**Hand-over after the customer visit: pneumatic hand rehabilitation glove**

The customer builds home-therapy equipment for a large medical-device manufacturer. The supply contract is reopened every year, so bought items should be in common sizes with a second source. They want 20,000 sets a year.

The user has had a stroke and cannot open or close the right hand. The set is a soft glove worked by air, a pump unit for the bedside table, and a sensor for the sound hand.

What they need:

- Size M: hands 160 to 185 mm long and 80 to 95 mm wide, with fingers up to 66 mm round.
- It both closes and opens the hand. From straight, each finger bends by at least 160 degrees over all its joints, and the thumb by 90. A stroke takes 4 s at most. The thumb must close over the fingers, not under them.
- A limp finger and a light ball count as 0.05 kg at each fingertip.
- The therapist can rest any digit by hand while the others go on.
- In mirror exercise the glove follows the sound hand, with no wire between the two.
- Nothing electrical on the weak hand. The glove weighs 250 g at most, and the user can sit 1 m from the pump unit.
- Air in the glove never exceeds 1.2 bar. One switch must free the hand, and so must a flat battery.
- The pump unit stands within 150 mm wide, 70 mm deep and 190 mm high, leaving out the hose. It weighs less than 600 g and is carried in one hand.
- One charge lasts 2.5 hours. The customer already ships a 12 V, 1 A charger with a 5.5 x 2.1 mm plug, and we must take it.

---

**What a limp finger asks**

The hard case is opening, palm down. From the knuckle to the fingertip is about 110 mm, so 0.05 kg asks 0.05 x 9.81 x 0.11 = 0.054 N m. The finger also lifts some 12 g of its own hardware, halfway out, which makes 0.060 N m.

A return spring could open the hand while air only closes it. But a spring that gives 0.060 N m fights every closing stroke, and I expect only about 0.05 N m to be left in a full fist. So air has to work both ways, as pressure and as vacuum. That rules out a cast rubber balloon finger, which collapses under vacuum before it pulls. A corrugated bellows pushes and pulls.

I lay one bellows along the back of each digit and tie it to the cloth. The cloth is the hinge, so no pivot has to be lined up with the wearer's joints. The folds are 15.5 mm outside and 9 mm at the roots, with an effective area of 107 mm² pushing and 109 mm² pulling. At 60 kPa of vacuum that is 6.5 N, and at 100 kPa of pressure 10.7 N.

The height of the axis above the cloth is the lever. At 8 mm the crests would almost touch the cloth, and the index finger, whose cloth lies 31 degrees off its joint axis, would get 6.5 x 0.008 x cos 31 = 0.045 N m. That fails. At 11 mm it gets 0.062 N m in opening and 0.10 N m in closing.

The lever also sets the stroke. From rest to its limits a long finger bends 170 degrees, or 2.97 rad x 11 mm = 33 mm at the axis, and the stretch of the cloth adds to that. Seven groups of four folds share it. I estimate 8 mm a group, which takes about 40 kPa.

**Bellows in lengths, held by clips**

A blown parison hangs straight, so one bellows a digit would press the resting hand flat. I part each digit into two or three straight lengths instead, joined by sealing pieces bent 15 degrees toward the palm, which give the resting curl. Five blow moulds make the 13 lengths. The price is eight sealing pieces, with 16 necks to leak-test.

The material is soft PVC, 0.45 mm thick in the folds and 0.95 mm in the plain necks. The clips grip the necks, so the folds stay free. The parison must be thicker where the folds blow out, and only first shots will show whether the wall comes out right.

Each clip is a PA6 seat sewn to the cloth and an acetal cap that snaps over the neck. Acetal suits the cap's springy 0.9 mm legs, whose hooks lap the seat by 0.65 mm. With 28 seats and 33 caps in a set, injection moulding is the only sensible process. At the fingertip the last cap sits in an anchor whose end wall takes the thrust, and a bead on the closed bellows takes the pull. At the root a base block does both jobs.

The cloth is 2 mm stretch neoprene, cut on steel-rule dies. A strip 26 mm wide needs 52 mm² x 0.3 MPa x 0.2, or just over 3 N, to stretch by the fifth that bent knuckles ask. Left free, it would go on stretching and the thrust would push the sleeve off the finger. A zigzag stay stitch under each bellows draws straight and then carries the thrust.

**Resting one finger without a wire**

Five solenoid valves in the pump unit would need five hoses to the hand. One hose, a manifold on the wrist and five hand stopcocks do the job with nothing electrical on the glove. Each stopcock has an acetal plug in a silicone liner and turns 90 degrees. It is three-way: at rest it shuts off the line and opens the digit to the room through a 2 mm hole in its side, so that no air stays trapped. Plug and liner also fit half a turn round, and either one put in like that would shut the air in a resting digit; an air test of each stopcock, open and at rest, has to catch that. The handles are 24 mm long and the fingers' stopcocks 15 to 18 mm apart across the hand, so the middle one stands higher and its handle passes over its neighbours'. I estimate the clearance there at under 1 mm, so it needs checking on first samples.

The thumb line runs through a restrictor with a 0.4 mm orifice, so the thumb follows the fingers by an estimated 0.6 s.

**One pump for both directions**

A second pump would add 110 g and save at most one 25 g valve, taking the unit from 505 g to 590 g against a limit of 600. I use one diaphragm pump with a three-way valve at each port: one port goes to the glove, the other to the room. A relief valve opens at 100 kPa. It sits in the hose, just outside the pump unit, where it also feels the air that the valves hold in the glove. The pump itself stalls at 120 kPa. A normally open vent valve empties the line whenever power is lost. A pressure sensor on the glove's side ends each stroke at its set level, however many stopcocks are shut.

The suction tube is thick-walled silicone, 7 x 4 mm, so that it stays open under vacuum in its tight bend. The other air tubes are 6 x 4 mm polyurethane, apart from two thin silicone ones.

The pump lies across the middle of the case with the pack above and the valves below. One ribbed plate clamps all three. Both shells are ABS, moulded with 2.4 mm walls. The board hangs in the front shell behind a smoked lens, with six touch keys. Its sockets stand along the left edge, so the front opens like a book with the leads plugged in. Pack, jack and switch have plugs of their own. The four loads share one type and can be swapped; a functional test has to catch that.

The rocker switch is on top, over the feet, so its push goes into the table. The sound hand holds a touch sensor with a coin cell and a 433 MHz transmitter.

**Putting it together**

The cloth is sewn flat, with seats, anchors, blocks and manifold tray tacked on before the sleeves close the fingers. Each digit's bellows is joined and leak-tested on the bench, passed into its block, cemented to its nipple and snapped under its caps. Then come stopcocks, tubes, the hose with its relief valve, and the manifold cover. In the pump unit the plumbed air set drops into the rear shell, the plate goes on, and the front closes with four screws. For service those four screws open the unit, two open the manifold, and the hose comes off with a twist.

**Against the brief**

- Hand size: to be tested on hands at both ends of the range.
- Bend: the joints allow 200 degrees on the long fingers, 180 on the little finger and 100 on the thumb. Whether air reaches that on a stiff hand is to be tested.
- Stroke time: about 120 ml of free air fills bellows and tubes to 90 kPa. At half the pump's free 100 ml/s that takes 2.4 s. Opening has to vent that air and then draw 60 kPa of vacuum, which is still to be worked out. To be tested, with the thumb's delay.
- Thumb over fingers: to be tested. The orifice also delays the thumb in opening, when it lies on the rising fingers; a check valve round it has to be considered.
- Fingertip load: 0.062 N m against 0.060 in opening. That is almost no margin, so to be tested, and a higher axis or wider folds must be worked out.
- Resting a digit: each has its own stopcock. How well the dry seals hold is to be tested.
- Mirror exercise: no wire; radio range to be tested.
- Glove: about 208 g, nothing electrical, 1.2 m of hose. Met.
- Pressure: met for what the pump gives, with relief at 1.0 bar and stall at 1.2. Fingers forced straight against trapped air can raise it further: behind a stopcock that only shuts, a long finger's full 200 degrees would squeeze 3.49 rad x 11 mm x 107 mm² = 4.1 ml out of about 17 ml and turn 0.9 bar into 1.5. So a resting digit is open to the room, and the relief valve is on the glove's side of the valves. Four fingers forced straight within a second push out 3 x 4.1 + 3.7 = 16 ml, which is 32 ml of free air at 1.0 bar, and a 2 mm bore passes over 500 ml/s there. To be tested, above all with the thumb straightened fast, since its air has to leave through the 0.4 mm orifice.
- Freeing the hand: met. The vent valve empties every digit on the line, and a resting digit is open to the room already; behind a stopcock that only shuts, it would keep its air until someone opened it. Nor does a handle left halfway trap air: the holes of plug and liner still meet when they are up to 54 degrees apart, and halfway is 45. The stopcocks' seal is to be tested.
- Pump unit: 132 x 68 x 169 mm over air port, feet and carrying loop, and about 505 g. The loop leaves 30 mm for the fingers of one hand. Met.
- Charge: 7.4 V x 2.6 Ah / 6 W = 3.2 h at an estimated average of 6 W; lower levels run longer. Met. Cells of 2000 mAh would miss it by two minutes.
- Charger: the jack takes its 5.5 x 2.1 mm plug, and 12 V is enough for two cells, which are full at 8.4 V. Met.
- Second sources: tubes, cells, screws, rings and jack are common sizes. The charging jack's plug on the board is a 3 mm Micro-Fit, which several makers supply and which fits no other socket there. Pump, valves and rocker switch still need a second maker with the same sizes and ports. The pressure sensor is one maker's type, so missed there. The board must also take a second maker's sensor; which one covers the same range, and how its pads and port fit in, has to be worked out.
- Volume: moulds and dies suit 20,000 sets. Not costed.

Three more weak spots. With a finger held straight the folds would squirm at 105 kPa, only 5 above the relief pressure, so the relief valve's tolerance and the folds' wall have to be matched. The digits lengthen by up to an estimated 17 mm at the sleeve's mouth before the stay stitch holds; whether the sleeves still grip then has to be worked out. And with the rear feet under the case, a push of under 2 N on the upper keys would tip the pump unit backward, perhaps off the table, though touch keys need no force. So they sit 15 mm farther back, on two spurs that stand out 11 mm behind the rear shell. That adds 4.95 N x 15 mm / 56 mm = 1.3 N; the push it bears is to be tested.

The model that follows doesn't have the second maker's sensor yet, which must be settled before release.

design.py (build123d, millimetres) builds the pieces and their assembly, and ends with product, the parts list, where each made piece names the folder of its shop programs. Its other words: bodies: what moves as one, the first standing still; joins: how the copies of a body hold; joints: a tree, each at 0 in the pose drawn; stops: copies that meet at the end of a range; cables: drawn only; order: each copy with the way it comes from, and how far; show: about six seconds of the product at work; stands: false if it is held, hung or bolted down; mounted: what a wall, door or bench holds; beside: lies by the product; slings: cloth or cord fast to two bodies; yearly: how many are made in a year; spec: the ratings, loads, sizes and flows of such a product; drives: what moves each axis; tools: tool points with their payload. Part 1 of 3:

FILE: design.py
"""Pneumatic hand rehabilitation glove, right hand, size M, with its pump unit and the palm sensor for the sound hand."""
import functools
from itertools import groupby
from math import acos, atan2, cos, degrees, hypot, radians, sin, tan

from build123d import *


# ---- The hand inside the glove: the flats that the cloth lies on
CLOTH = 2
TAPE = 2  # hook tape with the loops that it holds
HAND_Z = 167  # level of the base blocks
# x, y at that level; heading (0 faces -y); flare toward the fingers; length over which the cloth eases into the next flat
FLATS = {
    "heel": (37, 39, 132, 1, 7),
    "edge": (48, 24, 86, 9, 4),
    "side": (44.5, 6.5, 54, 9, 2.5),
    "Little": (36, 2, 14, 3, 1.5),
    "Ring": (18, 0, 0, 0, 1.5),
    "Middle": (-0.5, 2.5, -15, -1, 1.5),
    "Index": (-18, 9.5, -28, 0, 2),
    "Thumb": (-44, 29, -54, 11, 4),
    "root": (-48, 40, -100, 20, 4),
    "ball": (-38, 52, -148, 14, 4),
    "palm": (0, 50, -186, 3, 0),
}
SEAM_Z = 180  # where the orange meets the black
CUFF_Z = 92

# ---- Bellows
AXIS_H = 11  # above the cloth
CREST_D, NECK_D, NECK_HALF, FOLD, FOLDS = 15.5, 10, 3.4, 3, 4  # a neck in each clip, and four folds from one to the next
PITCH = FOLDS * FOLD + 2 * NECK_HALF
ROOT_D, ROOT_R, CREST_R, SKIN = 9, 0.3, 0.8, 0.45
BORE = ROOT_D - 2 * SKIN  # of roots and necks alike, so that a neck has twice the wall of a fold
INLET_FROM, INLET_TO, INLET_SKIN, GLUE_PLAY = 1.5, 9.5, 0.6, 0.05  # the inlet neck, from the middle of the base block
BEAD_D, BEAD_L, BEAD_R, BEAD_SKIN = 13, 2, 0.8, 0.6  # the closed end, by which the vacuum pulls the fingertip back
PUSH_AREA, PULL_AREA = 107, 109  # mm2, effective
RELIEF_KPA, VACUUM_KPA = 100, 60  # the folds would squirm at 105 with the finger held straight, and cave in at 90 of vacuum
# Each length is blown straight and trimmed square: its groups of folds. A knuckle length starts in the base block, and a tip length is closed.
LENGTHS = {"Knuckle bellows": 3, "Thumb knuckle bellows": 4, "Middle bellows": 2, "Tip bellows": 2, "Little tip bellows": 3}
ELBOW = 15  # the curl of the resting hand lies all in the sealing pieces, since a parison hangs straight
ELBOW_HALF, ELBOW_SAG, CUFF, KEY_DROP = 1.2, 0.3, 4, 4.3  # half its flange; how far its clip lies inside the corner; the neck on each barb; its key
SEAL_FLAT = 4.4  # from its axis to the flat on top of its flange, which keeps the gate's vestige 0.6 under the cap
SEAL_STEM, SEAL_RIDGE, SEAL_NOSE, SEAL_BORE, RIDGE_AT, SEAL_L = 7.6, 9.3, 7.4, 4.4, 3, 5  # the ridge stretches the neck by a seventh just outside the clip, which pinches it in toward the stem
# Each digit: its block's place on its flat (across, along, spread), then its lengths
LONG_FINGER = ["Knuckle bellows", "Middle bellows", "Tip bellows"]
DIGITS = {
    "Index": ((-0.5, 0.5, 12), LONG_FINGER),
    "Middle": ((-0.5, 2.5, -2), LONG_FINGER),
    "Ring": ((-2, -4.5, -10.5), LONG_FINGER),
    "Little": ((-2, -8, -22), ["Knuckle bellows", "Little tip bellows"]),
    "Thumb": ((2.5, -22.5, 34), ["Thumb knuckle bellows", "Tip bellows"]),
}
FINGERS = ["Index", "Middle", "Ring", "Little"]
KNUCKLES = {name: {"MCP": (0, 70, 50), "PIP": (-ELBOW, 60, 50), "DIP": (-ELBOW, 40, 32)} for name in FINGERS[:3]} | {
    "Little": {"MCP": (0, 75, 50), "PIP": (-ELBOW, 90, 68)},
    "Thumb": {"MCP": (-13, 37, 25), "IP": (-ELBOW, 35, 28)},
}
KNUCKLE_ROLL = {"Index": 31, "Middle": 11, "Ring": -12, "Little": -28, "Thumb": 0}  # the wearer's joints set the axes; the cloth follows the round of the hand, at this angle to them

# ---- Cloth of the digits
STRIP_W, FINGERTIP, TIP_R = 26, 16.5, 10  # wide and long enough that the presser foot passes seats and anchor, 3 mm from the needle
WAIST_W, WAIST_L = 22, 14  # where a finger's strip leaves the webs
WEB_Z = {("Index", "Middle"): 229, ("Middle", "Ring"): 226, ("Ring", "Little"): 219}
LITTLE_SIDE = [(1, 8, -3.5, 1), (1, 9, 8, 10), (2, 13, 8, 12)]  # clip, across, along, radius
THUMB_WEB_SIDE = [(2, 16, 0, 20), (3, 21, 0, 20)]
SEAM_TAPE_W, SEAM_TAPE_L, SEAM_TAPE_T = 22, 16, 0.5  # stretch tape, heat-bonded under each cross seam
# Each sleeve: its digits, its mouth (clip, along) and its depth there
SLEEVES = {"Finger sleeve": (FINGERS[:3], (4, -2), 21), "Little sleeve": (["Little"], (4, -4), 19), "Thumb sleeve": (["Thumb"], (3, 2), 23)}
SLEEVE_FLAT, SLEEVE_INSET, SEAM_BITE = 12, 0.7, 0.4
THREAD_D, SEAM_IN, BOX_STITCH_IN, HEM_IN = 0.5, 1.8, 2.5, 4  # stitch rows, in from the edge of a strip, of a hook patch and of the wrap
ZIGZAG_W, ZIGZAG_STEP = 3, 2.5
STAY_W = 1.8  # the zigzag under each bellows, in bonded polyester Tex 70
CREASE_AT, CREASE_W, CREASE_L = 16, 8.5, 3.5  # the eye that lets the finger bend
TAB_W, TAB_REAR, TAB_FRONT = 18, 15, 20
PANEL_LEFT = 17  # from the index finger's clips to the edge that carries the thumb web
# The wrap's upper edge at each crease, from the flap round the back to the palm: height, radius
WRAP_TOP = [(154, 25), (174, 25), (SEAM_Z, 4), (SEAM_Z, 0), (SEAM_Z, 0), (SEAM_Z, 0), (SEAM_Z, 0), (SEAM_Z, 0), (SEAM_Z, 10), (172, 25), (160, 25)]
FLAP_END, FLAP_TOP, FLAP_R, UNDERLAP = -16, 144, 22, 20
FLAP_PATCH = (2, 119, 22, 32)  # x, z, width, height

# ---- Clips
CLIP_W, CLIP_L, CLIP_FLOOR = 15, 6.4, 1.8
CHEEK_H, CHEEK_T, BARB_Z, BARB = 7, 1, 5.8, 0.8
SADDLE_W, ANCHOR_SADDLE, SADDLE_WALL = 4, 6.4, 1.2
TACK_X, TACK_Y = 4, 1.3  # a seat is tacked on through four holes like a button, and so holds only 2.6 of the cloth's length
SEW_W, SEW_T, SEW_R = 11, 1.2, 1.5  # the flanges of anchors and blocks, tacked on while the cloth lies flat
EYE_D, EYE_PITCH, EYE_EDGE = 1.2, 3.4, 1.8  # three holes across each end of a flange
CROWN_D, CROWN_Z, THROAT, LEG_T, LEG_Z, LEG_PLAY = 14.6, 8, 9.3, 0.9, 3.4, 0.15
NOSE_GAP, NOSE_T, NOSE_R, HEEL, TOE = BEAD_L + 0.4, 2.2, 1.5, 6.5, 11.4  # the tip anchor's end wall, and the ends of its flange
KEY_POST = 1.3  # behind the window in which a leg of the last cap catches
DRAFT = 0.7
BLOCK_W, BLOCK_L, BLOCK_H, BLOCK_WALL, BLOCK_R, BLOCK_DRAFT = 14.4, 19, 18.4, 1.3, 5.5, 0.6
SEWN_IN = 0.2  # the stitches draw the block into the cloth
BLOCK_FOOT, SILL_T, BLOCK_FRONT = 16, 1.5, 1.6
BLOCK_REACH, NECK_PLAY = BLOCK_L / 2 + 4.5, 0.25  # to the end of each flange
WINDOW_L, WINDOW_FROM, WINDOW_TO = 12, 3, 11

# ---- Air line
TUBE_D, TUBE_BORE, TUBE_EASE = 6, 4, 0.42
THIN_D, THIN_BORE, THIN_BARB, THIN_L, THIN_AIR = 4.5, 2.5, 0.72, 6, 1  # the tubes to sensor and vent valve, and the scale, length and bore of their barbs
SUCTION_D = 7  # silicone tube of 60 Shore A, whose thick wall stays open under vacuum in the tight bend from pump to valve
COIL_AT, COIL_R, COIL_TURNS, COIL_PITCH = (82, 58), 54, 3, 6.4  # the slack of the 1.2 m hose lies on the table
BARB_D, STEM_D, BARB_NOSE, BARB_L, AIR_D = 4.9, 4.2, 3.8, 3, 2
CUP_D, CUP_FLOOR, NIPPLE_BARB = 11.2, 1.2, 6
BARREL_D, BARREL_DOWN, BARREL_UP, COCK_REACH = 9, 5.5, 7, 11
PLUG_D, PLUG_TAPER, JOURNAL_D, RUN_PLAY, END_PLAY = 4.6, 0.5, 6.5, 0.25, 0.2
LINER_D, LINER_FLATS, LINER_BORE, LINER_L, LINER_HOLE = 6.6, 6, 4.2, 7, 2.2
LINER_FLARE, LINER_LEAD, KEEPER_D, LINER_SWELL = 5.2, 1.3, 5.8, 0.9  # lead-ins; the shoulder that keeps it down, and round it room to swell
HUB_D, HUB_TOP, HUB_HOLE, HUB_FLOOR, WING_L, WING_T, WING_H, WING_BLEND = 10, 12.5, 4.4, 5.5, 24, 3.6, 3.6, 3
STOP_H, STOP_ARC, COCK_TURN = 2.6, 30, 90
E_GROOVE, E_D, E_T, E_MOUTH, E_HEAD = 3.2, 7, 0.6, 2.8, 1.1  # E-clip DIN 6799 3.2
E_TOP = -BARREL_DOWN - END_PLAY
# place, roll, lean toward the palm, swing to the left, and how far the handle stands off the tube; the middle one stands higher, so that its handle passes over its neighbours'
COCKS = {
    "Index": ((-15.5, -5, 140), -15, 12, 9, 0),
    "Middle": ((0, -13.8, 136.5), -9, -3, 4, 3),
    "Ring": ((15, -8.5, 137), 13, -6, -1.5, 10),
    "Little": ((32.5, -10, 131), 14, 2, -7, 11),
    "Thumb": ((-43, 14, 116), -88, 14, -2, 0),
}
RESTRICTOR = ((-45.5, 8, 87), -68, 10, -4)
DISC_D, DISC_T, DISC_Z, SLEEVE_D, SLEEVE_L = 18, 1.8, 3.7, 6.6, 9.6
DIMPLE_D, DIMPLE_R, DIMPLE_DEEP = 2.6, 4.6, 0.7
ORIFICE, ORIFICE_L = 0.4, 1  # the thumb follows the fingers by 0.6 s

# ---- Manifold
MANIFOLD_AT = (7.5, 0, 103.5)
COVER_CORNERS = [(31, -20.5, 3.5), (35.5, 1, 25), (32, 15, 7), (0, 21.5, 120)]  # right half: x, y, radius
COVER_H, COVER_WALL, COVER_EDGE, COVER_DRAFT = 18.5, 1.8, 1.5, 1
COVER_COVE = COVER_WALL / 2  # inside, between wall and roof
PANEL_RIM, PANEL_SINK = 3, 0.3
TRAY_H, TRAY_WALL, TRAY_FLOOR, TRAY_PLAY = 9, 1.4, 1.6, 0.15
STITCH_HOLES, STITCH_D = [(x, y) for x in (-12, 3, 18) for y in (-9, -3, 3, 7.5, 12)], 1.5
RUNNERS, RUNNER_W, RUNNER_Y, RUNNER_L = [(-12, 2.6, -20), (18, 2.8, 14)], 3.6, 1.5, 25  # under the outer rows, down to the round of the wrist: x, depth, slope
GRIP_D, GRIP_Y = 5.6, -13.6  # ribs in tray and cover pinch hose and thumb line behind the ridges of their barbs
PORT_H, PORT_PITCH, NOTCH_W, NOTCH_FROM, NOTCH_DROP = 9, 15, 7.2, 12, 0.6
FEED_SHIFTS = [(1, 0), (0.8, 3.7), (-0.3, -1.5), (0.9, 1.4)]  # how far each finger's feed tube has run across and up from its barb where it leaves the cover
TRAY_SHARE = 0.6  # of that shift, where it passes the tray's wall
GALLERY_L, GALLERY_W, GALLERY_H, GALLERY_WALL, GALLERY_Y = 52, 9, 9, 1.5, -6
LID_T, LID_STEP = 1.4, 0.6
SIDE_SCREW_X, SIDE_SCREW_Y, SIDE_SCREW_Z = 34, 1, 5.5
SIDE_HEAD, SIDE_CLEAR, SIDE_PILOT, EAR_L, EAR_W = 4.8, 2.4, 1.75, 8, 4.6

# ---- Thumb web and straps
STRAP_W, STRAP_L, STRAP_END, STRAP_LEAN, STRAP_LIFT = 20, 56, (-4.5, -24), 12.5, 12  # the end: its right edge on the index flat
STRAP_CUT = [(10, 0, 1), (6, 1.5, 3), (1, -8, 4), (-10, -8, 1)]  # the sewn end: across, along, radius
WEB_FROM, WEB_CREST, WEB_EASE, WEB_WAIST, WEB_LAP, STRAP_SEWN = 38, 66, 8, 14, 16, 11
PALM_STRAP, PALM_STRAP_W = (12, 114, 29), 25  # x and z of its round end, and its lean
PATCH_W, PATCH_L, PATCH_R = 16, 22, 2

# ---- Pump unit, in its own frame: x right, y up, z out of the lens, with the seam at z = 0
CASE_W, CASE_H, CASE_R, CASE_FRONT, CASE_REAR, FRONT_EDGE, REAR_EDGE = 115, 135, 20, 36, 21, 7, 4.5
CASE_WALL, CASE_DRAFT, LIP_H, LIP_PLAY = 2.4, 1, 2, 0.15
UNIT_X, UNIT_Y = 222, 41
FOOT_D, FOOT_H, FOOT_Z = 8, 2, (-27.5, 25)
SPUR_W, SPUR_T, SPUR_END, SPUR_IN = 10, 4, 32, 0.2  # they carry the rear feet behind the case, so that a push on the keys doesn't tip it; the last is how far they lie inside its underside
FOOT_X = CASE_W / 2 - CASE_R - FOOT_D / 2  # in the corners of the flat underside
BACK_FEET = [(x, 42) for x in (-46, 46)]  # so that it can also lie on its back, on these and the spurs, with the air slots clear
LENS_W, LENS_H, LENS_R, LENS_T, LENS_PLAY = 95, 107, 11, 1, 0.3
FIGURES, FIGURE_W, FIGURE_H = [(-6.7, 34.5), (6.7, 34.5), (-26.5, 14), (26.5, 14)], 14, 20  # the minutes, and the levels for opening and closing
SIGN_ROWS = [((-29, -24), 34.5), ((22, 26.5, 31), 34.5), ((-35.5,), 14), ((35.5,), 14), ((7,), 18)]  # lamps: two modes, three bars of charge, opening, closing, mirror
SIGNS = [(x, y) for row, y in SIGN_ROWS for x in row]
SIGN_D, KEY_LAMP_D = 2.5, 7  # their holes in the shell, behind the lens
LIGHT_WELL, LIGHT_MOUTH, LIGHT_GAP = 4.6, 2.8, 0.2  # a well stands over each lamp, down to the board
FILM_T, FILM_LAP = 0.25, 1  # the opal film under the lens, and how far it reaches into the figures' windows
KEYS = [(x, y) for y in (-13, -36) for x in (-27, 0, 27)]
KEY_D, KEY_WIRE = 10, 0.5
BOARD_W, BOARD_H, BOARD_T, BOARD_R, BOARD_Z, BOARD_HOLE = 88, 92, 1.6, 3, 23, 3.2
BOARD_SCREWS = [(x, y) for x in (-39.5, 39.5) for y in (-25, 41.5)]
# Sockets on the board's back, all along its left edge, about which the front opens like a book: y, poles, series. Only the four loads, which have one pin-out, share a plug
HEADERS = {"Pack": (33, 3, "JST PH"), "Jack": (24, 2, "Micro-Fit 3.0"), "Switch": (16, 2, "JST XH"),
           "Vent": (8, 2, "JST PH"), "Pump": (0, 2, "JST PH"), "Inlet": (-8, 2, "JST PH"), "Outlet": (-16, 2, "JST PH")}
HEADER_SERIES = {"JST PH": (2, 6), "JST XH": (2.5, 7), "Micro-Fit 3.0": (3, 10)}  # pitch, height
GAUGE_AT, GAUGE_W, GAUGE_H, GAUGE_PORT = (-13, -41), 7, 3, 3  # the pressure sensor, on the board's back
HEADERS_X, LEAD_D, PACK_LEADS = -39.5, 1.2, 2  # the last is the pitch at which its leads leave the pack
CASE_SCREWS = [(x, y) for x in (-42, 42) for y in (-54, 54)]
WELL_TOP, WELL_D, WELL_WALL = 22, 6.2, 1.5
BOSS_D, PILOT_D, SCREW_CLEAR, CLAMP_PILOT = 6, 2.3, 3.2, 23.5
RIB_T, RIB_UP, NEST = 1.3, 2.8, 0.15
CLAMP_Z, CLAMP_T, CLAMP_W, CLAMP_X, CLAMP_Y, CLAMP_RIB, CLAMP_END = 6, 2.5, 14, 3, 41.5, 4, 4
PAD_L, PAD_W, PAD_T, PAD_SQUEEZE = 30, 12, 3, 1
PACK_L, PACK_W, PACK_T, PACK_Y = 68, 37, 19, 43.5  # two 18650 cells
PUMP_FROM, PUMP_NECK, PUMP_FACE, MOTOR_D, HEAD_D, PUMP_PORTS = -36, -7, 20, 27, 30, 7  # it lies on the x axis
MOUNT_FROM, MOUNT_L, MOUNT_T, MOUNT_SQUEEZE, MOUNT_GRIP, MOUNT_SCREW = -6, 20, 2, 0.3, 0.4, 21.3  # the sleeve, of 60 Shore A, swells by its grip on the pump, which adds to the squeeze
CLAMP_SCREWS = [(-39.5, CLAMP_Y), (39.5, CLAMP_Y), (CLAMP_X, MOUNT_SCREW), (CLAMP_X, -MOUNT_SCREW), (CLAMP_X, -60.5)]
VALVE_FROM, VALVE_L, VALVE_W, VALVE_H, VALVE_VENT = -6, 26, 15, 13, 22
PADDED_Z = CLAMP_Z - PAD_T + PAD_SQUEEZE  # the tops of the pack and the valves
VALVE_Y, VALVE_Z = {"Inlet": -32.5, "Outlet": -49.5}, PADDED_Z - VALVE_H / 2
PORT_L, SILENCER_D, SILENCER_L = 8, 10, 10
RELIEF_TUBE_L = 16  # from the hose plug to the relief valve
HEADER_X, HEADER_Y, HEADER_L, TAP_Y = -28, -37, 34, -24
DUMP_X, DUMP_FROM, DUMP_L, DUMP_W = -46.5, -8, 20, 13  # the vent valve
SOCKET_Y, SOCKET_AF, SOCKET_FLANGE, FLANGE_T, SPIGOT_D, SPIGOT_L = sum(VALVE_Y.values()) / 2, 8, 12, 1.5, 6.8, 11
RING_BORE, RING_CORD, RING_AT, GROOVE_D, GROOVE_W = 4.5, 1.5, 7.5, 4.6, 2.1
HOSE_PLUG_D, HOSE_PLUG_L, HOSE_PLUG_BORE, SKIRT_BORE, SKIRT_L = 11, 13, 7, 8, 4.6
LUG_D, LUG_AT, LUG_REACH, LUG_SLOT, LUG_TURN = 2.2, 3, 5, 2.4, 70  # the plug locks with a twist
DETENT_H, DETENT_L, DETENT_ROOM = 0.5, 1.8, 0.6  # the nose that a lug must pass, and the room into which its finger springs
JACK_Y, JACK_Z, JACK_D, JACK_NUT = 22, -7.5, 8, 4
SWITCH_Z, SWITCH_WALL = 15, 1.8  # on top and over the feet, so that the push goes into the table
STUD_Y, STUD_D, STUD_HEAD, STUD_BARB = 38, 5, 11, 6.4
LOOP_W, LOOP_T, LOOP_RISE, LOOP_EASE = 12, 2, 32, 46
VENTS, VENT_W, VENT_L = [(-32 + 4 * k, -44) for k in range(6)] + [(25 + 4 * k, -22) for k in range(4)], 2, 18  # for the air, and behind the buzzer

# ---- Palm sensor, in its own frame like the pump unit's
POD_AT = (95, -95)
POD_L, POD_W, POD_R, POD_DEEP, POD_EDGE, POD_WALL, POD_LIP = 70, 35, 10, 8, 3, 2, 1.2
TOUCH_L, TOUCH_W, TOUCH_R, POD_LAMP = 56, 22, 8, 1.6  # the sunk panel that the closing fingers touch
POD_BOARD_L, POD_BOARD_W, POD_BOARD_R, POD_BOARD_T, POD_BOARD_Z = 62, 28, 7, 1.2, -1
POD_SCREWS, POD_POST, POD_HOLE = [(-24, 0), (24, 0)], 4.6, 2.7
LUG_L, LUG_W, LUG_T, BAR_W, BAND_SLOT = 8.5, 24, 2, 5.4, 2.2
BAND_W, BAND_T, BAND_DROP, BAND_EASE, BAND_TAIL, BAND_LEAN = 18, 1.5, 36, 16, 19, 12

# ---- Power switch
SW_L = 15  # rim length, in front of the panel
SW_W = 10.5  # rim width
SW_RIM = 1.5  # rim thickness
SW_CUT_L = 13.5  # cut-out length
SW_CUT_W = 8.5  # cut-out width
SW_PANEL_MIN = 0.8  # thinnest panel
SW_PANEL_MAX = 2  # thickest panel
SW_DEPTH = 10.5  # body depth behind the panel's front, without the tabs
SW_TILT = 11  # tilt of the rocker to either side
SW_TAB_W = 2.8  # width of the push-on tabs
SW_TAB_L = 6  # length of the tabs
SW_TABS = [[0, 0], [5, 0]]  # tabs' places, x and y


def rounded(corners):
    """A face from corners (x, y, radius)."""
    ends, edges = [], []
    for before, (x, y, r), after in zip(corners[-1:] + corners[:-1], corners, corners[1:] + corners[:1]):
        at = Vector(x, y)
        a, b = (Vector(p[0], p[1]) - at for p in (before, after))
        half = radians(a.get_angle(b)) / 2
        if not r or half > radians(89.5):
            ends.append([at])
            continue
        reach = min(r / tan(half), *(v.length * (0.49 if p[2] else 0.95) for v, p in ((a, before), (b, after))))
        a, b = a.normalized(), b.normalized()
        ends.append([at + a * reach, at + (a + b).normalized() * reach * (1 - sin(half)) / cos(half), at + b * reach])
    for this, following in zip(ends, ends[1:] + ends[:1]):
        if len(this) == 3:
            edges.append(Edge.make_three_point_arc(*this))
        edges.append(Edge.make_line(this[-1], following[0]))
    face = Face(Wire(edges))
    return face if face.normal_at().Z > 0 else -face


def band(at, way, start, end):
    """All of the flat that lies between start and end, measured from a point along a direction."""
    side = Vector(-way.Y, way.X) * 400
    return Face(Wire.make_polygon([at + way * start - side, at + way * end - side, at + way * end + side, at + way * start + side]))


def meeting(a, b):
    """The line in which the XY planes of two frames meet."""
    up, next_up = Plane(a).z_dir, Plane(b).z_dir
    along = up.cross(next_up).normalized()
    onward = along.cross(up)
    return Axis(a.position + onward * ((b.position - a.position).dot(next_up) / onward.dot(next_up)), along)


class Drape:
    """Cloth that is cut flat and laid over a row of frames, its outer face on their XY planes. Its flat pattern is drawn in the first frame."""

    def __init__(self, frames, eases, thickness=CLOTH):
        self.frames, self.thickness, self.home = frames, thickness, frames[0]
        self.laid, self.folds = [Location()], []
        local = [self.home.inverse() * f for f in frames]
        for a, b, ease in zip(local, local[1:], eases):
            angle = radians(Plane(a).z_dir.get_angle(Plane(b).z_dir))
            if angle < 1e-4:
                self.laid.append(self.laid[-1])
                continue
            line = meeting(a, b).located(self.laid[-1].inverse())
            way, outer = line.direction.cross(Vector(0, 0, 1)), ease / tan(angle / 2)
            fold = dict(at=line.position - way * ease, way=way, angle=angle, outer=outer, width=angle * (outer - thickness / 2), before=self.laid[-1])
            self.folds.append(fold)
            self.laid.append(self.across(fold, 1))

    @staticmethod
    def across(fold, share):
        """Where the flat lies, that share of the way through a fold."""
        centre, axis = fold["at"] - Vector(0, 0, fold["outer"]), Vector(0, 0, 1).cross(fold["way"])
        return fold["before"] * Pos(centre) * Location((0, 0, 0), axis, degrees(fold["angle"]) * share) * Pos(-centre - fold["way"] * (fold["width"] * share))

    def flat(self, k, point):
        """A point of the product that lies on frame k, in the flat pattern."""
        p = ((self.home * self.laid[k]).inverse() * Pos(point)).position
        return p.X, p.Y

    def mark(self, k, x, y):
        return self.flat(k, (self.frames[k] * Pos(x, y)).position)

    def place(self, point):
        """How the flat is moved at a point of the pattern."""
        place = Location()
        for fold in self.folds:
            share = (point - fold["at"]).dot(fold["way"]) / fold["width"]
            if share <= 0:
                break
            place = self.across(fold, min(share, 1))
        return place

    def worn(self, x, y, z=0):
        """A point of the flat pattern, in the product."""
        return (self.home * self.place(Vector(x, y)) * Pos(x, y, z)).position

    def crossed(self, pattern):
        """The folds that run through a pattern, each with its chords from edge to edge."""
        found = []
        for fold in self.folds:
            side = Vector(0, 0, 1).cross(fold["way"]) * 400
            steps = max(7, round(fold["width"] / 1.1))
            lines = [fold["at"] + fold["way"] * (fold["width"] * k / steps) for k in range(steps + 1)]
            hits = [pattern.intersect(Edge.make_line(p - side, p + side)) for p in lines]
            if all(hits):
                ends = [sorted((Vector(v) for v in hit.vertices()), key=side.dot) for hit in hits]
                found.append((fold, [(e[0], e[-1]) for e in ends]))
        return found

    def solid(self, pattern):
        down, rest, bits = Vector(0, 0, -self.thickness), Face(pattern.outer_wire()), []
        place = self.laid[0]
        for fold in self.folds:
            if (rest.center() - fold["at"]).dot(fold["way"]) > 0:
                place = self.across(fold, 1)
        for fold, chords in self.crossed(rest):
            bits += [fold["before"] * Solid.extrude(f, down) for f in rest.intersect(band(fold["at"], fold["way"], -400, 0)).faces()]
            bits.append(Solid.make_loft([self.across(fold, k / (len(chords) - 1)) * Wire.make_polygon([a, b, b + down, a + down]) for k, (a, b) in enumerate(chords)]))
            rest, place = rest.intersect(band(fold["at"], fold["way"], fold["width"], 400)).faces()[0], self.across(fold, 1)
        bits.append(place * Solid.extrude(rest, down))
        return bits[0].fuse(*bits[1:], tol=1e-4) if len(bits) > 1 else bits[0]


def flat_frame(name, lift=0):
    x, y, heading, flare, _ = FLATS[name]
    return Pos(x, y, HAND_Z) * Rot(0, 0, heading) * Rot(90 + flare, 0, 0) * Pos(0, 0, lift)


def level(line, z):
    return line.position + line.direction * ((z - line.position.Z) / line.direction.Z)


def crease(a, b, z):
    """The point at height z on the line between two flats of the hand."""
    return level(meeting(flat_frame(a), flat_frame(b)), z)


def on(frame, x, z):
    """The point of a frame's XY plane that has this x and z."""
    n, o = Plane(frame).z_dir, frame.position
    return Vector(x, o.Y - ((x - o.X) * n.X + (z - o.Z) * n.Z) / n.Y, z)


def is_knuckle(length):
    return any(lengths[0] == length for _, lengths in DIGITS.values())


def is_tip(length):
    return any(lengths[-1] == length for _, lengths in DIGITS.values())


def fold_groups(length):
    """Where each group of folds starts and ends, from the middle of the block or sealing piece behind it."""
    lead = INLET_TO if is_knuckle(length) else ELBOW_HALF + CUFF
    return [(lead + k * PITCH, lead + k * PITCH + FOLDS * FOLD) for k in range(LENGTHS[length])]


def reach_of(length):
    """To the middle of its tip anchor, or of the sealing piece ahead."""
    return fold_groups(length)[-1][1] + (NECK_HALF if is_tip(length) else CUFF + ELBOW_HALF)


@functools.cache
def digit(name):
    """The frames on the cloth of a digit's block, clips and tip anchor; and for each length, the clip behind its hinge and its own frame on the cloth."""
    (across, along, spread), lengths = DIGITS[name]
    place, down = flat_frame(name, CLOTH * (name == "Thumb")) * Pos(across, along, AXIS_H) * Rot(0, 0, spread), Pos(0, 0, -AXIS_H)
    axis, starts, half_turn = [place], [], Rot(-ELBOW / 2, 0, 0)
    for length in lengths:
        starts.append((max(len(axis) - 1, 1), place * down))
        axis += [place * Pos(0, end + NECK_HALF) for _, end in fold_groups(length)[:-1]]
        corner = place * Pos(0, reach_of(length))
        axis.append(corner if length == lengths[-1] else corner * half_turn * Pos(0, 0, -ELBOW_SAG))
        place = corner * half_turn * half_turn
    return [f * down for f in axis], starts


def fold_section():
    """The wall of one fold as (radius, y), from the middle of a root to the middle of the next."""
    root, crest = Vector(ROOT_D / 2 + ROOT_R, -FOLD / 2), Vector(CREST_D / 2 - CREST_R, 0)
    arc = 180 - degrees(acos((ROOT_R + CREST_R) / hypot(crest.X - root.X, FOLD / 2)) + atan2(FOLD / 2, crest.X - root.X))
    with BuildSketch() as fold:
        with BuildLine():
            roots = [CenterArc(root, r, 180, -arc) for r in (ROOT_R, ROOT_R + SKIN)]
            crests = [CenterArc(crest, r, -arc, arc) for r in (CREST_R, CREST_R - SKIN)]
            for low, high in zip(roots, crests):
                Line(low @ 1, high @ 0)
            Line(roots[0] @ 0, roots[1] @ 0)
            Line(crests[0] @ 1, crests[1] @ 1)
        make_face()
        mirror(about=Plane.XZ)
    return fold.sketch


def make_bellows(length):
    groups, fold, bore, neck = fold_groups(length), fold_section(), BORE / 2, NECK_D / 2
    first, last, blend = groups[0][0], groups[-1][1], ROOT_R + SKIN / 2
    end = last + (2 * NECK_HALF + BEAD_SKIN if is_tip(length) else CUFF)
    with BuildPart() as bellows:
        with BuildSketch():
            with Locations(*[(0, start + (k + 0.5) * FOLD) for start, _ in groups for k in range(FOLDS)]):
                add(fold)
            for (_, rear), (front, _) in zip(groups, groups[1:]):
                Polygon((bore, rear), (neck, rear - blend), (neck, front + blend), (bore, front), align=None)
            Polygon((bore, last), (neck, last - blend), (neck, end), (bore, end), align=None)
            if is_knuckle(length):
                Polygon((ROOT_D / 2 - INLET_SKIN, INLET_FROM), (ROOT_D / 2, INLET_FROM), (ROOT_D / 2, first), (bore, first), (ROOT_D / 2 - INLET_SKIN, first - blend), align=None)
            else:
                Polygon((bore, ELBOW_HALF), (neck, ELBOW_HALF), (neck, first + blend), (bore, first), align=None)
            if is_tip(length):
                rear, front = end - BEAD_SKIN, end - BEAD_SKIN + BEAD_L
                add(rounded([(bore, rear, 0), (BEAD_D / 2, rear, BEAD_R), (BEAD_D / 2, front, BEAD_R), (0, front, 0), (0, front - BEAD_SKIN, 0),
                             (BEAD_D / 2 - BEAD_SKIN, front - BEAD_SKIN, 0), (BEAD_D / 2 - BEAD_SKIN, end, 0), (bore, end, 0)]))
        revolve(axis=Axis.Y)
    return bellows.part


MITRE = AXIS_H * tan(radians(ELBOW / 2))  # the cloth lies inside the bend, and so ends short of the sealing piece's middle


def knuckle_cloth(name):
    """From the wrap to the first sealing piece, and on each side to the seam with its neighbour."""
    frames, _ = digit(name)
    drape, end, sides = Drape(frames[:1], []), reach_of(DIGITS[name][1][0]) - MITRE, []
    mark = lambda clip, x, y, radius: (*drape.flat(0, (frames[clip] * Pos(x, y)).position), radius)
    for way in (-1, 1):
        pair = next((p for p in WEB_Z if p[way < 0] == name), None)
        half = way * (STRIP_W if name == "Thumb" else WAIST_W) / 2
        if pair:
            low, (x, y) = (drape.flat(0, crease(*pair, z)) for z in (SEAM_Z, WEB_Z[pair]))
            side = [(*low, 0), (x, y, 0), (half, y, abs(x - half))]
        elif name == "Index":
            side = [(*drape.flat(0, on(frames[0], (frames[1] * Pos(-PANEL_LEFT, 0)).position.X, SEAM_Z)), 0), mark(1, -PANEL_LEFT, 0, 20), mark(2, -STRIP_W / 2, 0, 40)]
        elif name == "Little":
            side = [(*drape.flat(0, crease("Little", "side", SEAM_Z)), 0)] + [mark(*corner) for corner in LITTLE_SIDE]
        else:
            side = [(way * TAB_W / 2, TAB_FRONT, 0)] + ([mark(*corner) for corner in THUMB_WEB_SIDE] if way > 0 else [mark(3, half, 0, 40)])
        sides.append(side + [(half, end, 0)])
    return drape, rounded(sides[0] + sides[1][::-1])


def strip_cloth(length, waisted):
    """The strip under a middle or tip length."""
    half = STRIP_W / 2
    root = [(WAIST_W / 2, MITRE, 0), (half, WAIST_L, 40)] if waisted else [(half, MITRE, 0)]
    end = (half, reach_of(length) + FINGERTIP, TIP_R) if is_tip(length) else (half, reach_of(length) - MITRE, 0)
    return Drape([Location()], []), rounded(both_sides([*root, end]))


def seam_tape_cloth():
    """About the seam's line on the outer face of the cloth."""
    drape = Drape([Rot(way * ELBOW / 2, 0, 0) * Pos(0, 0, -CLOTH) for way in (1, -1)], [1], SEAM_TAPE_T)
    return drape, rounded(both_sides([(*drape.mark(k, SEAM_TAPE_W / 2, way * SEAM_TAPE_L / 2), PATCH_R) for k, way in enumerate((-1, 1))]))


def sleeve_cloth(sleeve):
    """A trough under the finger, whose rim follows the underside of the strips; in the frame of the tip anchor."""
    (name, *_), (clip, along), depth = SLEEVES[sleeve]
    frames, starts = digit(name)
    local, half = frames[-1].inverse(), STRIP_W / 2 - SLEEVE_INSET
    mouth = local * frames[clip] * Pos(0, along, -depth)
    aim = (mouth.inverse() * Pos(0, FINGERTIP - SEAM_IN, -2 * CLOTH)).position
    bed = mouth * Rot(degrees(atan2(aim.Z, aim.Y)), 0, 0)
    walls = [bed * Pos(-half, 0, 0) * Rot(0, -90, 0), bed * Rot(0, 180, 0), bed * Pos(half, 0, 0) * Rot(0, 90, 0)]
    drape = Drape(walls, [half - SLEEVE_FLAT / 2] * 2)
    roofs = [Plane(local * place * Pos(0, 0, SEAM_BITE - CLOTH)) for _, place in starts]
    middle = Vector(drape.mark(1, 0, 0))

    def reach(way):
        near, far = 0, 90
        while far - near > 0.01:
            p = middle + way * ((near + far) / 2)
            under = all((drape.worn(p.X, p.Y, z) - roof.origin).dot(roof.z_dir) < 0 for roof in roofs for z in (0, -CLOTH))
            near, far = ((near + far) / 2, far) if under else (near, (near + far) / 2)
        return middle + way * near

    rim = [reach(Vector(cos(radians(a)), sin(radians(a)))) for a in (0, 20, 38, 50, 59, 66, 72, 78, 84, 90, 96, 102, 108, 114, 121, 130, 142, 160, 180)]
    pattern = Face(Wire([Edge.make_spline(rim), Edge.make_line(rim[-1], rim[0])]))
    if name != "Thumb":
        at = middle + Vector(0, CREASE_AT)
        eye = [Edge.make_three_point_arc(at - Vector(CREASE_W / 2, 0) * s, at + Vector(0, CREASE_L / 2) * s, at + Vector(CREASE_W / 2, 0) * s) for s in (1, -1)]
        pattern = Face(pattern.outer_wire(), [Wire(eye)])
    return drape, pattern


@functools.cache
def wrap_drape():
    frames = [flat_frame("palm", CLOTH + TAPE)] + [flat_frame(n) for n in FLATS]
    return Drape(frames, [FLATS["heel"][4]] + [f[4] for f in FLATS.values()])


def wrap_cloth():
    drape = wrap_drape()
    frames, last = drape.frames, len(drape.frames) - 1
    lines = [meeting(a, b) for a, b in zip(frames, frames[1:])]
    middle = lambda k, z: (Vector(drape.flat(k, level(lines[k], z))) + Vector(drape.flat(k + 1, level(lines[k], z)))) / 2
    top = [(*tuple(middle(k, z))[:2], r) for k, (z, r) in enumerate(WRAP_TOP)]
    low = [(*tuple(middle(k, CUFF_Z))[:2], 60) for k in range(last)]
    flap = [(*drape.flat(0, on(frames[0], FLAP_END, z)), FLAP_R) for z in (CUFF_Z + 3, FLAP_TOP)]
    under = [(*drape.flat(last, on(frames[last], UNDERLAP, z)), 8) for z in (FLAP_TOP + 4, CUFF_Z)]
    return drape, rounded(flap + top + under + low[::-1])


def tab_cloth():
    """The black tongue on the wrap that carries the thumb's block."""
    return Drape(digit("Thumb")[0][:1], []), rounded(both_sides([(TAB_W / 2, -TAB_REAR, 4), (TAB_W / 2, TAB_FRONT, 0)]))


def strap_frames():
    """The outer faces of the back strap and the palm strap, at the centres of their round ends."""
    back = flat_frame("Index") * Pos(*STRAP_END) * Rot(0, 0, STRAP_LEAN) * Rot(0, STRAP_LIFT, 0) * Pos(-STRAP_W / 2, 0, TAPE + CLOTH - 2 * SEAM_BITE)
    palm = flat_frame("palm", 2 * (TAPE + CLOTH))
    return back, Pos(on(palm, *PALM_STRAP[:2]) - palm.position) * palm * Rot(0, 0, -PALM_STRAP[2])


def strap_cloth(k, width, cut):
    half = width / 2
    return Drape([strap_frames()[k]], []), rounded([(-half, -half, half), (half, -half, half), *[(x, STRAP_L + y, r) for x, y, r in cut]])


def web_cloth():
    """The saddle over the web of the thumb, to which both straps are sewn."""
    back, palm = (f * Pos(0, 0, -CLOTH) for f in strap_frames())
    drape, half = Drape([back, back * Pos(0, WEB_CREST, 0) * Rot(-90, 0, 0), palm], [WEB_EASE] * 2), STRAP_W / 2
    first, second = drape.folds
    waist = (first["at"].Y + first["width"] + second["at"].Y) / 2
    foot = [(*drape.mark(2, x, STRAP_L - WEB_LAP), 3) for x in (-half, half)]
    return drape, rounded([(-half, WEB_FROM, 2), (half, WEB_FROM, 2), (half, WEB_CREST, 20), (WEB_WAIST - half, waist, 30), *foot, (-half, waist, 40)])


def patch_cloth(width, length):
    return Drape([Location()], [], TAPE), rounded([(x * width / 2, y * length / 2, PATCH_R) for x, y in ((-1, -1), (1, -1), (1, 1), (-1, 1))])


def loop_cloth():
    side = CASE_W / 2 + LOOP_T
    ends = [Location(Plane((way * side, STUD_Y, 0), x_dir=(0, -way, 0), z_dir=(way, 0, 0))) for way in (-1, 1)]
    top = Location(Plane((0, CASE_H / 2 + LOOP_RISE, 0), x_dir=(1, 0, 0), z_dir=(0, 1, 0)))
    drape, half = Drape([ends[0], top, ends[1]], [LOOP_EASE] * 2, LOOP_T), LOOP_W / 2
    span = drape.mark(2, 0, 0)[0]
    strip = rounded([(-half - 1, -half, half), (span + half + 1, -half, half), (span + half + 1, half, half), (-half - 1, half, half)])
    return drape, Face(strip.outer_wire(), [Wire.make_circle(STUD_D / 2, Plane((x, 0, 0))) for x in (0, span)])


def band_cloth():
    """Elastic round the back of the sound hand; each end goes over the bar of a lug, down through its slot, and is sewn back."""
    side = POD_L / 2 + LUG_L + BAND_T
    ends = [[Pos(way * (side - BAR_W - 2 * BAND_T), 0, BAND_T) * Rot(0, -way * (90 + BAND_LEAN), 0), Pos(0, 0, BAND_T), Pos(way * side, 0) * Rot(0, way * 90, 0)] for way in (-1, 1)]
    tight = [2 * BAND_T * tan(radians(45 + BAND_LEAN / 2)) + 0.05, 2 * BAND_T + 0.05, BAND_EASE]
    drape = Drape([*ends[0], Pos(0, 0, -BAND_DROP) * Rot(0, 180, 0), *ends[1][::-1]], tight + tight[::-1], BAND_T)
    tips = drape.mark(0, BAND_TAIL, 0)[0], drape.mark(6, -BAND_TAIL, 0)[0]
    return drape, rounded([(x, y * BAND_W / 2, 1) for x, y in zip(tips + tips[::-1], (-1, -1, 1, 1))])


CLOTHS = {"Wrist wrap": wrap_cloth, "Seam tape": seam_tape_cloth, "Thumb tab": tab_cloth, "Thumb web": web_cloth, "Carrying loop": loop_cloth,
          "Back strap": lambda: strap_cloth(0, STRAP_W, STRAP_CUT), "Palm strap": lambda: strap_cloth(1, PALM_STRAP_W, [(way * PALM_STRAP_W / 2, -4, 4) for way in (1, -1)]),
          "Strap patch": lambda: patch_cloth(PATCH_W, PATCH_L), "Flap patch": lambda: patch_cloth(*FLAP_PATCH[2:]), "Sensor strap": band_cloth}
STRIPS = {name: [f"{name} knuckle strip"] + [length.replace("bellows", "strip") for length in lengths[1:]] for name, (_, lengths) in DIGITS.items()}
CLOTHS |= {strips[0]: functools.partial(knuckle_cloth, name) for name, strips in STRIPS.items()}
CLOTHS |= {f"{part} strip": functools.partial(strip_cloth, f"{part} bellows", part != "Tip") for part in ("Middle", "Tip", "Little tip")}
CLOTHS |= {sleeve: functools.partial(sleeve_cloth, sleeve) for sleeve in SLEEVES}


@functools.cache
def cloth(name):
    return CLOTHS[name]()


def make_cloth(name):
    drape, pattern = cloth(name)
    with BuildPart() as piece:
        add(drape.solid(pattern))
        for hole in pattern.inner_wires():
            extrude(drape.place(Face(hole).center()) * Face(hole), amount=2 * drape.thickness, both=True, mode=Mode.SUBTRACT)
    return piece.part


# ---- Clips and blocks. Their z runs along the digit, toward the wrist, and their y stands up from the cloth
ON_CLOTH = Rot(90, 0, 0)
UP = (Align.CENTER, Align.CENTER, Align.MIN)
ABOVE = (Align.CENTER, Align.MIN)
SOLE = Plane((0, 0, 0), x_dir=(1, 0, 0), z_dir=(0, 1, 0))  # the cloth under them; its y runs toward the fingertip


def both_sides(points):
    return points + [(-x, *rest) for x, *rest in points[::-1]]

def seat_section():
    """Two cheeks with barbs for the cap's legs, and between them the saddle for the bellows' neck."""
    inner, barb = CLIP_W / 2 - CHEEK_T, THROAT / 2 + LEG_T + LEG_PLAY
    with BuildSketch() as section:
        Polygon(*both_sides([(CLIP_W / 2, 0), (CLIP_W / 2, CHEEK_H), (inner, CHEEK_H), (barb, BARB_Z + 0.5), (barb, BARB_Z), (inner, BARB_Z), (inner, CLIP_FLOOR), (SADDLE_W / 2, CLIP_FLOOR), (SADDLE_W / 2, AXIS_H)]), align=None)
        with Locations((0, AXIS_H)):
            Circle(NECK_D / 2, mode=Mode.SUBTRACT)
    return section.sketch


def flange(rear, front):
    return rounded([(-SEW_W / 2, -rear, SEW_R), (SEW_W / 2, -rear, SEW_R), (SEW_W / 2, front, SEW_R), (-SEW_W / 2, front, SEW_R)])


def eyes(places, height=SILL_T):
    """The rooms of stitch holes."""
    return [SOLE * Pos(x, y, -CLOTH) * Solid.make_cylinder(EYE_D / 2, CLOTH + height + 0.1) for x, y in places]


def flange_eyes(rear, front):
    return eyes([(k * EYE_PITCH, y) for k in (-1, 0, 1) for y in (EYE_EDGE - rear, front - EYE_EDGE)])


def seat_eyes():
    return eyes(both_sides([(TACK_X, -TACK_Y), (TACK_X, TACK_Y)]), CLIP_FLOOR)


def make_seat():
    with BuildPart() as seat:
        extrude(seat_section(), amount=CLIP_L / 2, taper=DRAFT)
        with BuildSketch(Plane.XY.offset(CLIP_L / 2)):
            with Locations((0, CLIP_FLOOR)):
                RectangleRounded(SADDLE_W - 2 * SADDLE_WALL, AXIS_H - NECK_D / 2 - CLIP_FLOOR - SADDLE_WALL, 0.6, align=ABOVE)
        extrude(amount=-CLIP_L / 2, taper=DRAFT, mode=Mode.SUBTRACT)
        mirror(about=Plane.XY)
        add(seat_eyes(), mode=Mode.SUBTRACT)
    return seat.part


def cap_section():
    leg = THROAT / 2 + LEG_T
    with BuildSketch() as section:
        with Locations((0, AXIS_H)):
            Circle(CROWN_D / 2)
        Rectangle(CLIP_W, 2 * CROWN_Z, mode=Mode.SUBTRACT)
        Polygon(*both_sides([(leg - 0.2, LEG_Z), (leg + BARB, BARB_Z - 0.6), (leg + BARB, BARB_Z - LEG_PLAY), (leg, BARB_Z - LEG_PLAY), (leg, AXIS_H)]), align=None)
        Rectangle(THROAT, 2 * AXIS_H, mode=Mode.SUBTRACT)
        with Locations((0, AXIS_H)):
            Circle(NECK_D / 2, mode=Mode.SUBTRACT)
    return section.sketch


def make_cap():
    with BuildPart() as cap:
        extrude(cap_section(), amount=CLIP_L / 2, taper=DRAFT)
        mirror(about=Plane.XY)
    return cap.part


def catch_window():
    return Plane.YZ * Pos((LEG_Z - LEG_PLAY + BARB_Z) / 2, 0) * Face.make_rect(BARB_Z - LEG_Z + LEG_PLAY, CLIP_L + 2 * LEG_PLAY)


def saddle_room():
    with BuildPart() as hollow:
        with BuildSketch(SOLE):
            RectangleRounded(ANCHOR_SADDLE - 2 * SADDLE_WALL, CLIP_L - 2 * SADDLE_WALL, 0.6)
        extrude(amount=AXIS_H - NECK_D / 2 - SADDLE_WALL, taper=DRAFT)
    return hollow.part


def make_tip_anchor():
    """The end wall takes the bellows' thrust. Its pull goes from the bead into the saddle and the last cap, whose legs are keyed in the windows of the cheeks."""
    wall, rear, inner, top = CLIP_L / 2 + NOSE_GAP, CLIP_L / 2 + LEG_PLAY + KEY_POST, THROAT / 2 + LEG_T + LEG_PLAY, AXIS_H + CROWN_D / 2
    with BuildPart() as anchor:
        extrude(Pos(0, 0, -wall) * rounded(both_sides([(CLIP_W / 2, 0, 0), (CLIP_W / 2 - top * tan(radians(DRAFT)), top, CROWN_D / 2)])), amount=NOSE_T + 0.2, dir=(0, 0, -1))
        split(bisect_by=Plane(Pos(0, 0, -wall) * Rot(-DRAFT, 0, 0)), keep=Keep.BOTTOM)
        split(bisect_by=Plane(Pos(0, 0, -wall - NOSE_T - 0.2) * Rot(DRAFT, 0, 0)))
        fillet(anchor.faces().sort_by(Axis.Z)[0].edges().filter_by(lambda e: e.center().Y > SEW_T), NOSE_R)
        with BuildSketch(SOLE):
            add(flange(HEEL, TOE))
            with Locations((0, -rear)):
                Rectangle(CLIP_W, rear + wall + 0.5, align=ABOVE)
        extrude(amount=SEW_T, taper=DRAFT)
        with BuildSketch(SOLE):
            with Locations(*[(way * (CLIP_W / 2 + inner) / 2, -rear) for way in (-1, 1)]):
                Rectangle(CLIP_W / 2 - inner, rear + wall + 0.5, align=ABOVE)
            Rectangle(ANCHOR_SADDLE, CLIP_L)
        extrude(amount=CHEEK_H, taper=DRAFT)
        with Locations((0, AXIS_H)):
            Cylinder(NECK_D / 2, CLIP_L + 1, mode=Mode.SUBTRACT)
        with Locations((0, AXIS_H, NECK_HALF)):
            Cylinder(CREST_D / 2 + LEG_PLAY, 2 * KEY_POST, align=UP, mode=Mode.SUBTRACT)
        add(saddle_room(), mode=Mode.SUBTRACT)
        for way in (-1, 1):
            extrude(Pos(way * THROAT / 2, 0) * catch_window(), amount=CLIP_W / 2, dir=(way, 0, 0), mode=Mode.SUBTRACT)
        add(flange_eyes(HEEL, TOE), mode=Mode.SUBTRACT)
    return anchor.part


def arch(width, height, radius, floor=0):
    return rounded([(-width / 2, floor, 0), (width / 2, floor, 0), (width / 2, height, radius), (-width / 2, height, radius)])


def window_outline():
    with BuildSketch() as window:
        with Locations((WINDOW_FROM, 0)):
            RectangleRounded(WINDOW_TO - WINDOW_FROM, WINDOW_L, 1, align=(Align.MIN, Align.CENTER))
    return window.sketch


def make_base_block():
    """The hood over the joint of tube and bellows, tacked on by a flange at each end. Its front wall stands between the first fold and the nipple."""
    front = Plane.XY.offset(-BLOCK_L / 2)
    with BuildPart() as block:
        for end in (BLOCK_REACH, -BLOCK_REACH):
            with BuildSketch(front):
                with Locations((0, -SEWN_IN)):
                    Rectangle(SEW_W, SILL_T + SEWN_IN, align=ABOVE)
            extrude(amount=end + BLOCK_L / 2, taper=BLOCK_DRAFT)
        extrude(SOLE * flange(BLOCK_REACH, BLOCK_REACH), amount=CLOTH, both=True, mode=Mode.INTERSECT)
        with BuildSketch(front):
            add(arch(BLOCK_W, BLOCK_H, BLOCK_R))
            with Locations((0, -SEWN_IN)):
                Rectangle(BLOCK_FOOT, SILL_T + SEWN_IN, align=ABOVE)
        extrude(amount=BLOCK_L, taper=BLOCK_DRAFT)
        with BuildSketch(Plane.XY.offset(BLOCK_L / 2)):
            add(arch(BLOCK_W - 2 * BLOCK_WALL, BLOCK_H - BLOCK_WALL, BLOCK_R - BLOCK_WALL, SILL_T))
        extrude(amount=BLOCK_FRONT - BLOCK_L, taper=BLOCK_DRAFT, mode=Mode.SUBTRACT)
        with Locations(front * Pos(0, AXIS_H)):
            Cone(ROOT_D / 2 + NECK_PLAY, (ROOT_D + NECK_PLAY) / 2, BLOCK_FRONT, align=UP, mode=Mode.SUBTRACT)
        extrude(Plane.YZ * window_outline(), amount=BLOCK_FOOT, both=True, mode=Mode.SUBTRACT)
        add(flange_eyes(BLOCK_REACH, BLOCK_REACH), mode=Mode.SUBTRACT)
    return block.part


# ---- Fittings. The air runs along their y
def barb(root, tip, size=1):
    """Half the outline of a hose barb for 6 x 4 tube, or a smaller one, as (radius, y) from its root to its tip."""
    ridge = tip - (BARB_L if tip > root else -BARB_L)
    return [(size * d / 2, y) for d, y in ((STEM_D, root), (STEM_D, ridge), (BARB_D, ridge), (BARB_NOSE, tip))]


def turned(points, bore=AIR_D):
    """A solid about y, from half its outline and its bore."""
    corners = [(bore / 2, points[0][1]), *points, (bore / 2, points[-1][1])]
    return Solid.revolve(Face(Wire.make_polygon(corners)), 360, Axis.Y)


def air_way(narrow, wide, size=1):
    """The room of a core pin along y, with its draft."""
    bore = AIR_D if size == 1 else THIN_AIR
    return turned([(bore / 2, narrow), (bore / 2 + abs(wide - narrow) * tan(radians(0.55)), wide)], 0)


CUP_RIM, CUP_BACK = BLOCK_L / 2 - BLOCK_FRONT, INLET_FROM - CUP_FLOOR


def cup_room():
    bore = (ROOT_D + GLUE_PLAY) / 2
    return turned([(bore, INLET_FROM), (bore + 0.06, CUP_RIM - 0.4), (bore + 0.35, CUP_RIM), (bore + 0.35, CUP_RIM + 20)], 0)


def make_nipple():
    """A cup that is cemented over the moulded outside of the inlet neck, with a lap of ten walls."""
    with BuildPart() as nipple:
        add(turned([*barb(CUP_BACK, CUP_BACK - NIPPLE_BARB)[::-1], (CUP_D / 2 - 0.5, CUP_BACK), (CUP_D / 2, CUP_BACK + 0.5), (CUP_D / 2, CUP_RIM)], 0))
        add([cup_room(), air_way(CUP_BACK - NIPPLE_BARB, INLET_FROM)], mode=Mode.SUBTRACT)
    return nipple.part


def seal_bore(way):
    """The room of one of a sealing piece's two core pins."""
    return turned([(SEAL_BORE / 2, 0), (SEAL_BORE / 2 + 20 * tan(radians(DRAFT)), way * 20)], 0)


def make_sealing_piece():
    """A barb for each of two lengths, on a wedge-shaped flange. The flange's square foot keys it between the legs of the cap."""
    arm, half = Pos(0, 0, ELBOW_SAG) * Rot(-ELBOW / 2, 0, 0) * Pos(0, ELBOW_HALF), THROAT / 2 - 0.1
    with BuildPart() as seal:
        with BuildSketch(Plane.XZ):
            Circle(NECK_D / 2 - 0.1)
            with Locations((0, SEAL_FLAT)):
                Rectangle(2 * half, NECK_D, align=(Align.CENTER, Align.MAX), mode=Mode.INTERSECT)
            add(rounded(both_sides([(half, 0.1 - KEY_DROP, 0.5), (half, 0, 0)]) + [(0, -KEY_DROP, 0)]))
        extrude(amount=-2 * ELBOW_HALF)
        split(bisect_by=Plane(arm * Rot(90, 0, 0)))
        add(arm * turned([(SEAL_STEM / 2, -0.5), (SEAL_STEM / 2, RIDGE_AT), (SEAL_RIDGE / 2, RIDGE_AT), (SEAL_NOSE / 2, SEAL_L)], 0))
        add(seal_bore(1), mode=Mode.SUBTRACT)
        mirror(about=Plane.XZ)
    return seal.part


def plug_radius(z):
    return PLUG_D / 2 + z * tan(radians(PLUG_TAPER))


def sectors(angle, low, high):
    """Two opposite wedges about z between two heights, the first from +x round toward +y."""
    wedge = Solid.revolve(Face(Wire.make_polygon([(1, 0, low), (BARREL_D, 0, low), (BARREL_D, 0, high), (1, 0, high)])), angle, Axis.Z)
    return [wedge, Rot(0, 0, 180) * wedge]


def liner_room():
    """Its two flats keep the liner from turning."""
    with BuildPart() as seat:
        with BuildSketch(Plane.XY.offset(-LINER_L / 2)):
            Circle(LINER_D / 2)
            Rectangle(LINER_FLATS, LINER_D, mode=Mode.INTERSECT)
        extrude(amount=LINER_L, taper=-PLUG_TAPER)
    return seat.part


def make_stopcock_body():
    shoulder, mouth = BARREL_D / 2 + 0.3, JOURNAL_D + RUN_PLAY
    with BuildPart() as body:
        for height in (BARREL_UP, -BARREL_DOWN):
            with BuildSketch():
                Circle(BARREL_D / 2)
            extrude(amount=height, taper=DRAFT)
        add(turned([*barb(-shoulder, -COCK_REACH)[::-1], (TUBE_D / 2 - 0.3, -shoulder), (TUBE_D / 2 - 0.3, shoulder), *barb(shoulder, COCK_REACH)], 0))
        add(liner_room(), mode=Mode.SUBTRACT)
        with BuildSketch(Plane.XY.offset(LINER_L / 2)):
            Circle(mouth / 2)
        extrude(amount=BARREL_UP, taper=-PLUG_TAPER, mode=Mode.SUBTRACT)
        Cylinder(plug_radius(-LINER_L / 2) + RUN_PLAY / 2, 2 * BARREL_DOWN, mode=Mode.SUBTRACT)
        Cylinder(AIR_D / 2, 2 * COCK_REACH, rotation=(90, 0, 0), mode=Mode.SUBTRACT)
        add(along_x(AIR_D, -BARREL_D, 0), mode=Mode.SUBTRACT)  # to the room, for a resting digit
        add(sectors(COCK_TURN + STOP_ARC, BARREL_UP - STOP_H, BARREL_UP), mode=Mode.SUBTRACT)
    return body.part


def make_stopcock_liner():
    """As moulded. The plug goes in dry and squeezes its wall by a sixth, which holds the handle with 35 to 70 N mm."""
    end = LINER_L / 2
    land = [(plug_radius(z) - (PLUG_D - LINER_BORE) / 2, z) for z in (LINER_LEAD - end, end - LINER_LEAD)]
    with BuildPart() as liner:
        add(liner_room())
        with BuildSketch(Plane.XZ):
            Polygon((0, -end), (LINER_FLARE / 2, -end), *land, (LINER_FLARE / 2, end), (0, end), align=None)
        revolve(axis=Axis.Z, mode=Mode.SUBTRACT)
        Cylinder(LINER_HOLE / 2, 2 * LINER_D, rotation=(90, 0, 0), mode=Mode.SUBTRACT)
        add(along_x(LINER_HOLE, -LINER_D, 0), mode=Mode.SUBTRACT)
    return liner.part


def make_stopcock_plug():
    groove, step, hub, wing = E_TOP - E_T, LINER_L / 2 + LINER_SWELL, BARREL_UP + END_PLAY, HUB_TOP - WING_H
    end, stem = groove - E_HEAD, lambda z: (plug_radius(z), z)
    with BuildPart() as plug:
        with BuildSketch(Plane.XZ):
            Polygon((0, end), (plug_radius(end) - 0.4, end), stem(end + 0.4), stem(groove), (E_GROOVE / 2, groove), (E_GROOVE / 2, E_TOP + 0.1), stem(E_TOP + 0.1),
                    stem(LINER_L / 2 + END_PLAY), (KEEPER_D / 2, LINER_L / 2 + END_PLAY), (KEEPER_D / 2, step), (JOURNAL_D / 2 - 0.03, step), (JOURNAL_D / 2, hub), (HUB_D / 2 - 0.2, hub), (HUB_D / 2 - 0.1, wing), (0, wing), align=None)
        revolve(axis=Axis.Z)
        with BuildSketch(Plane.XY.offset(wing)) as handle:
            Circle(HUB_D / 2)
            SlotOverall(WING_L, WING_T, rotation=90)
            fillet(handle.vertices().filter_by(lambda v: abs(v.Y) < HUB_D / 2), WING_BLEND)
        extrude(amount=WING_H)
        fillet(plug.faces().sort_by(Axis.Z)[-1].edges(), 0.8)
        with BuildPart():
            with Locations((0, 0, hub - STOP_H)):
                Cylinder(BARREL_D / 2 - 0.1, STOP_H + 0.1, align=UP)
            add(Compound(sectors(STOP_ARC, BARREL_UP - STOP_H, HUB_TOP)), mode=Mode.INTERSECT)
        with Locations((0, 0, HUB_FLOOR)):
            Cone(HUB_HOLE / 2 - 0.2, HUB_HOLE / 2, HUB_TOP - HUB_FLOOR, align=UP, mode=Mode.SUBTRACT)
        Cylinder(AIR_D / 2, 2 * PLUG_D, rotation=(90, 0, 0), mode=Mode.SUBTRACT)
        add(along_x(AIR_D, 0, PLUG_D), mode=Mode.SUBTRACT)  # after a quarter turn it faces the digit, and the bore faces the hole to the room
    return plug.part


def make_restrictor(drilled=True):
    half = SLEEVE_L / 2
    with BuildPart() as restrictor:
        add(turned([*barb(-half, -COCK_REACH)[::-1], (SLEEVE_D / 2, -half), (SLEEVE_D / 2, half), *barb(half, COCK_REACH)], 0))
        with BuildPart():
            with Locations((0, 0, DISC_Z - 0.2)):
                Cylinder(DISC_D / 2, DISC_T + 0.2, align=UP)
            with BuildSketch(Plane.XZ):
                Polygon((0, DISC_Z - 0.2), (DISC_D / 2 + 1, DISC_Z), (DISC_D / 2 + 1, DISC_Z + DISC_T), (-DISC_D / 2 - 1, DISC_Z + DISC_T), (-DISC_D / 2 - 1, DISC_Z), align=None)
            extrude(amount=DISC_D, both=True, mode=Mode.INTERSECT)
        with BuildSketch(Plane.XY.offset(DISC_Z)):
            Rectangle(STEM_D, SLEEVE_L - 2)
        extrude(amount=-1.5)
        fillet(restrictor.faces().sort_by(Axis.Z)[-1].edges(), 0.6)
        with Locations((0, 0, DISC_Z + DISC_T - DIMPLE_DEEP)):
            with PolarLocations(DIMPLE_R, 4, 45):
                Cylinder(DIMPLE_D / 2, DIMPLE_DEEP, align=UP, mode=Mode.SUBTRACT)
        add(air_way(ORIFICE_L - COCK_REACH, COCK_REACH), mode=Mode.SUBTRACT)
        if drilled:
            Cylinder(ORIFICE / 2, 2 * COCK_REACH, rotation=(90, 0, 0), mode=Mode.SUBTRACT)
    return restrictor.part


# ---- Manifold: x across the wrist, y toward the fingers, z up from the cloth
FRONT_PORTS = [(k - 1.5) * PORT_PITCH for k in range(4)]
REAR_PORTS = FRONT_PORTS[::3]  # thumb line, hose
GALLERY_FLOOR = PORT_H - GALLERY_H / 2


def cover_outline(inset):
    face = rounded(both_sides(COVER_CORNERS[:-1])[:3] + COVER_CORNERS[-1:] + both_sides(COVER_CORNERS[:-1])[3:])
    return Face(face.outer_wire().offset_2d(-inset)) if inset else face
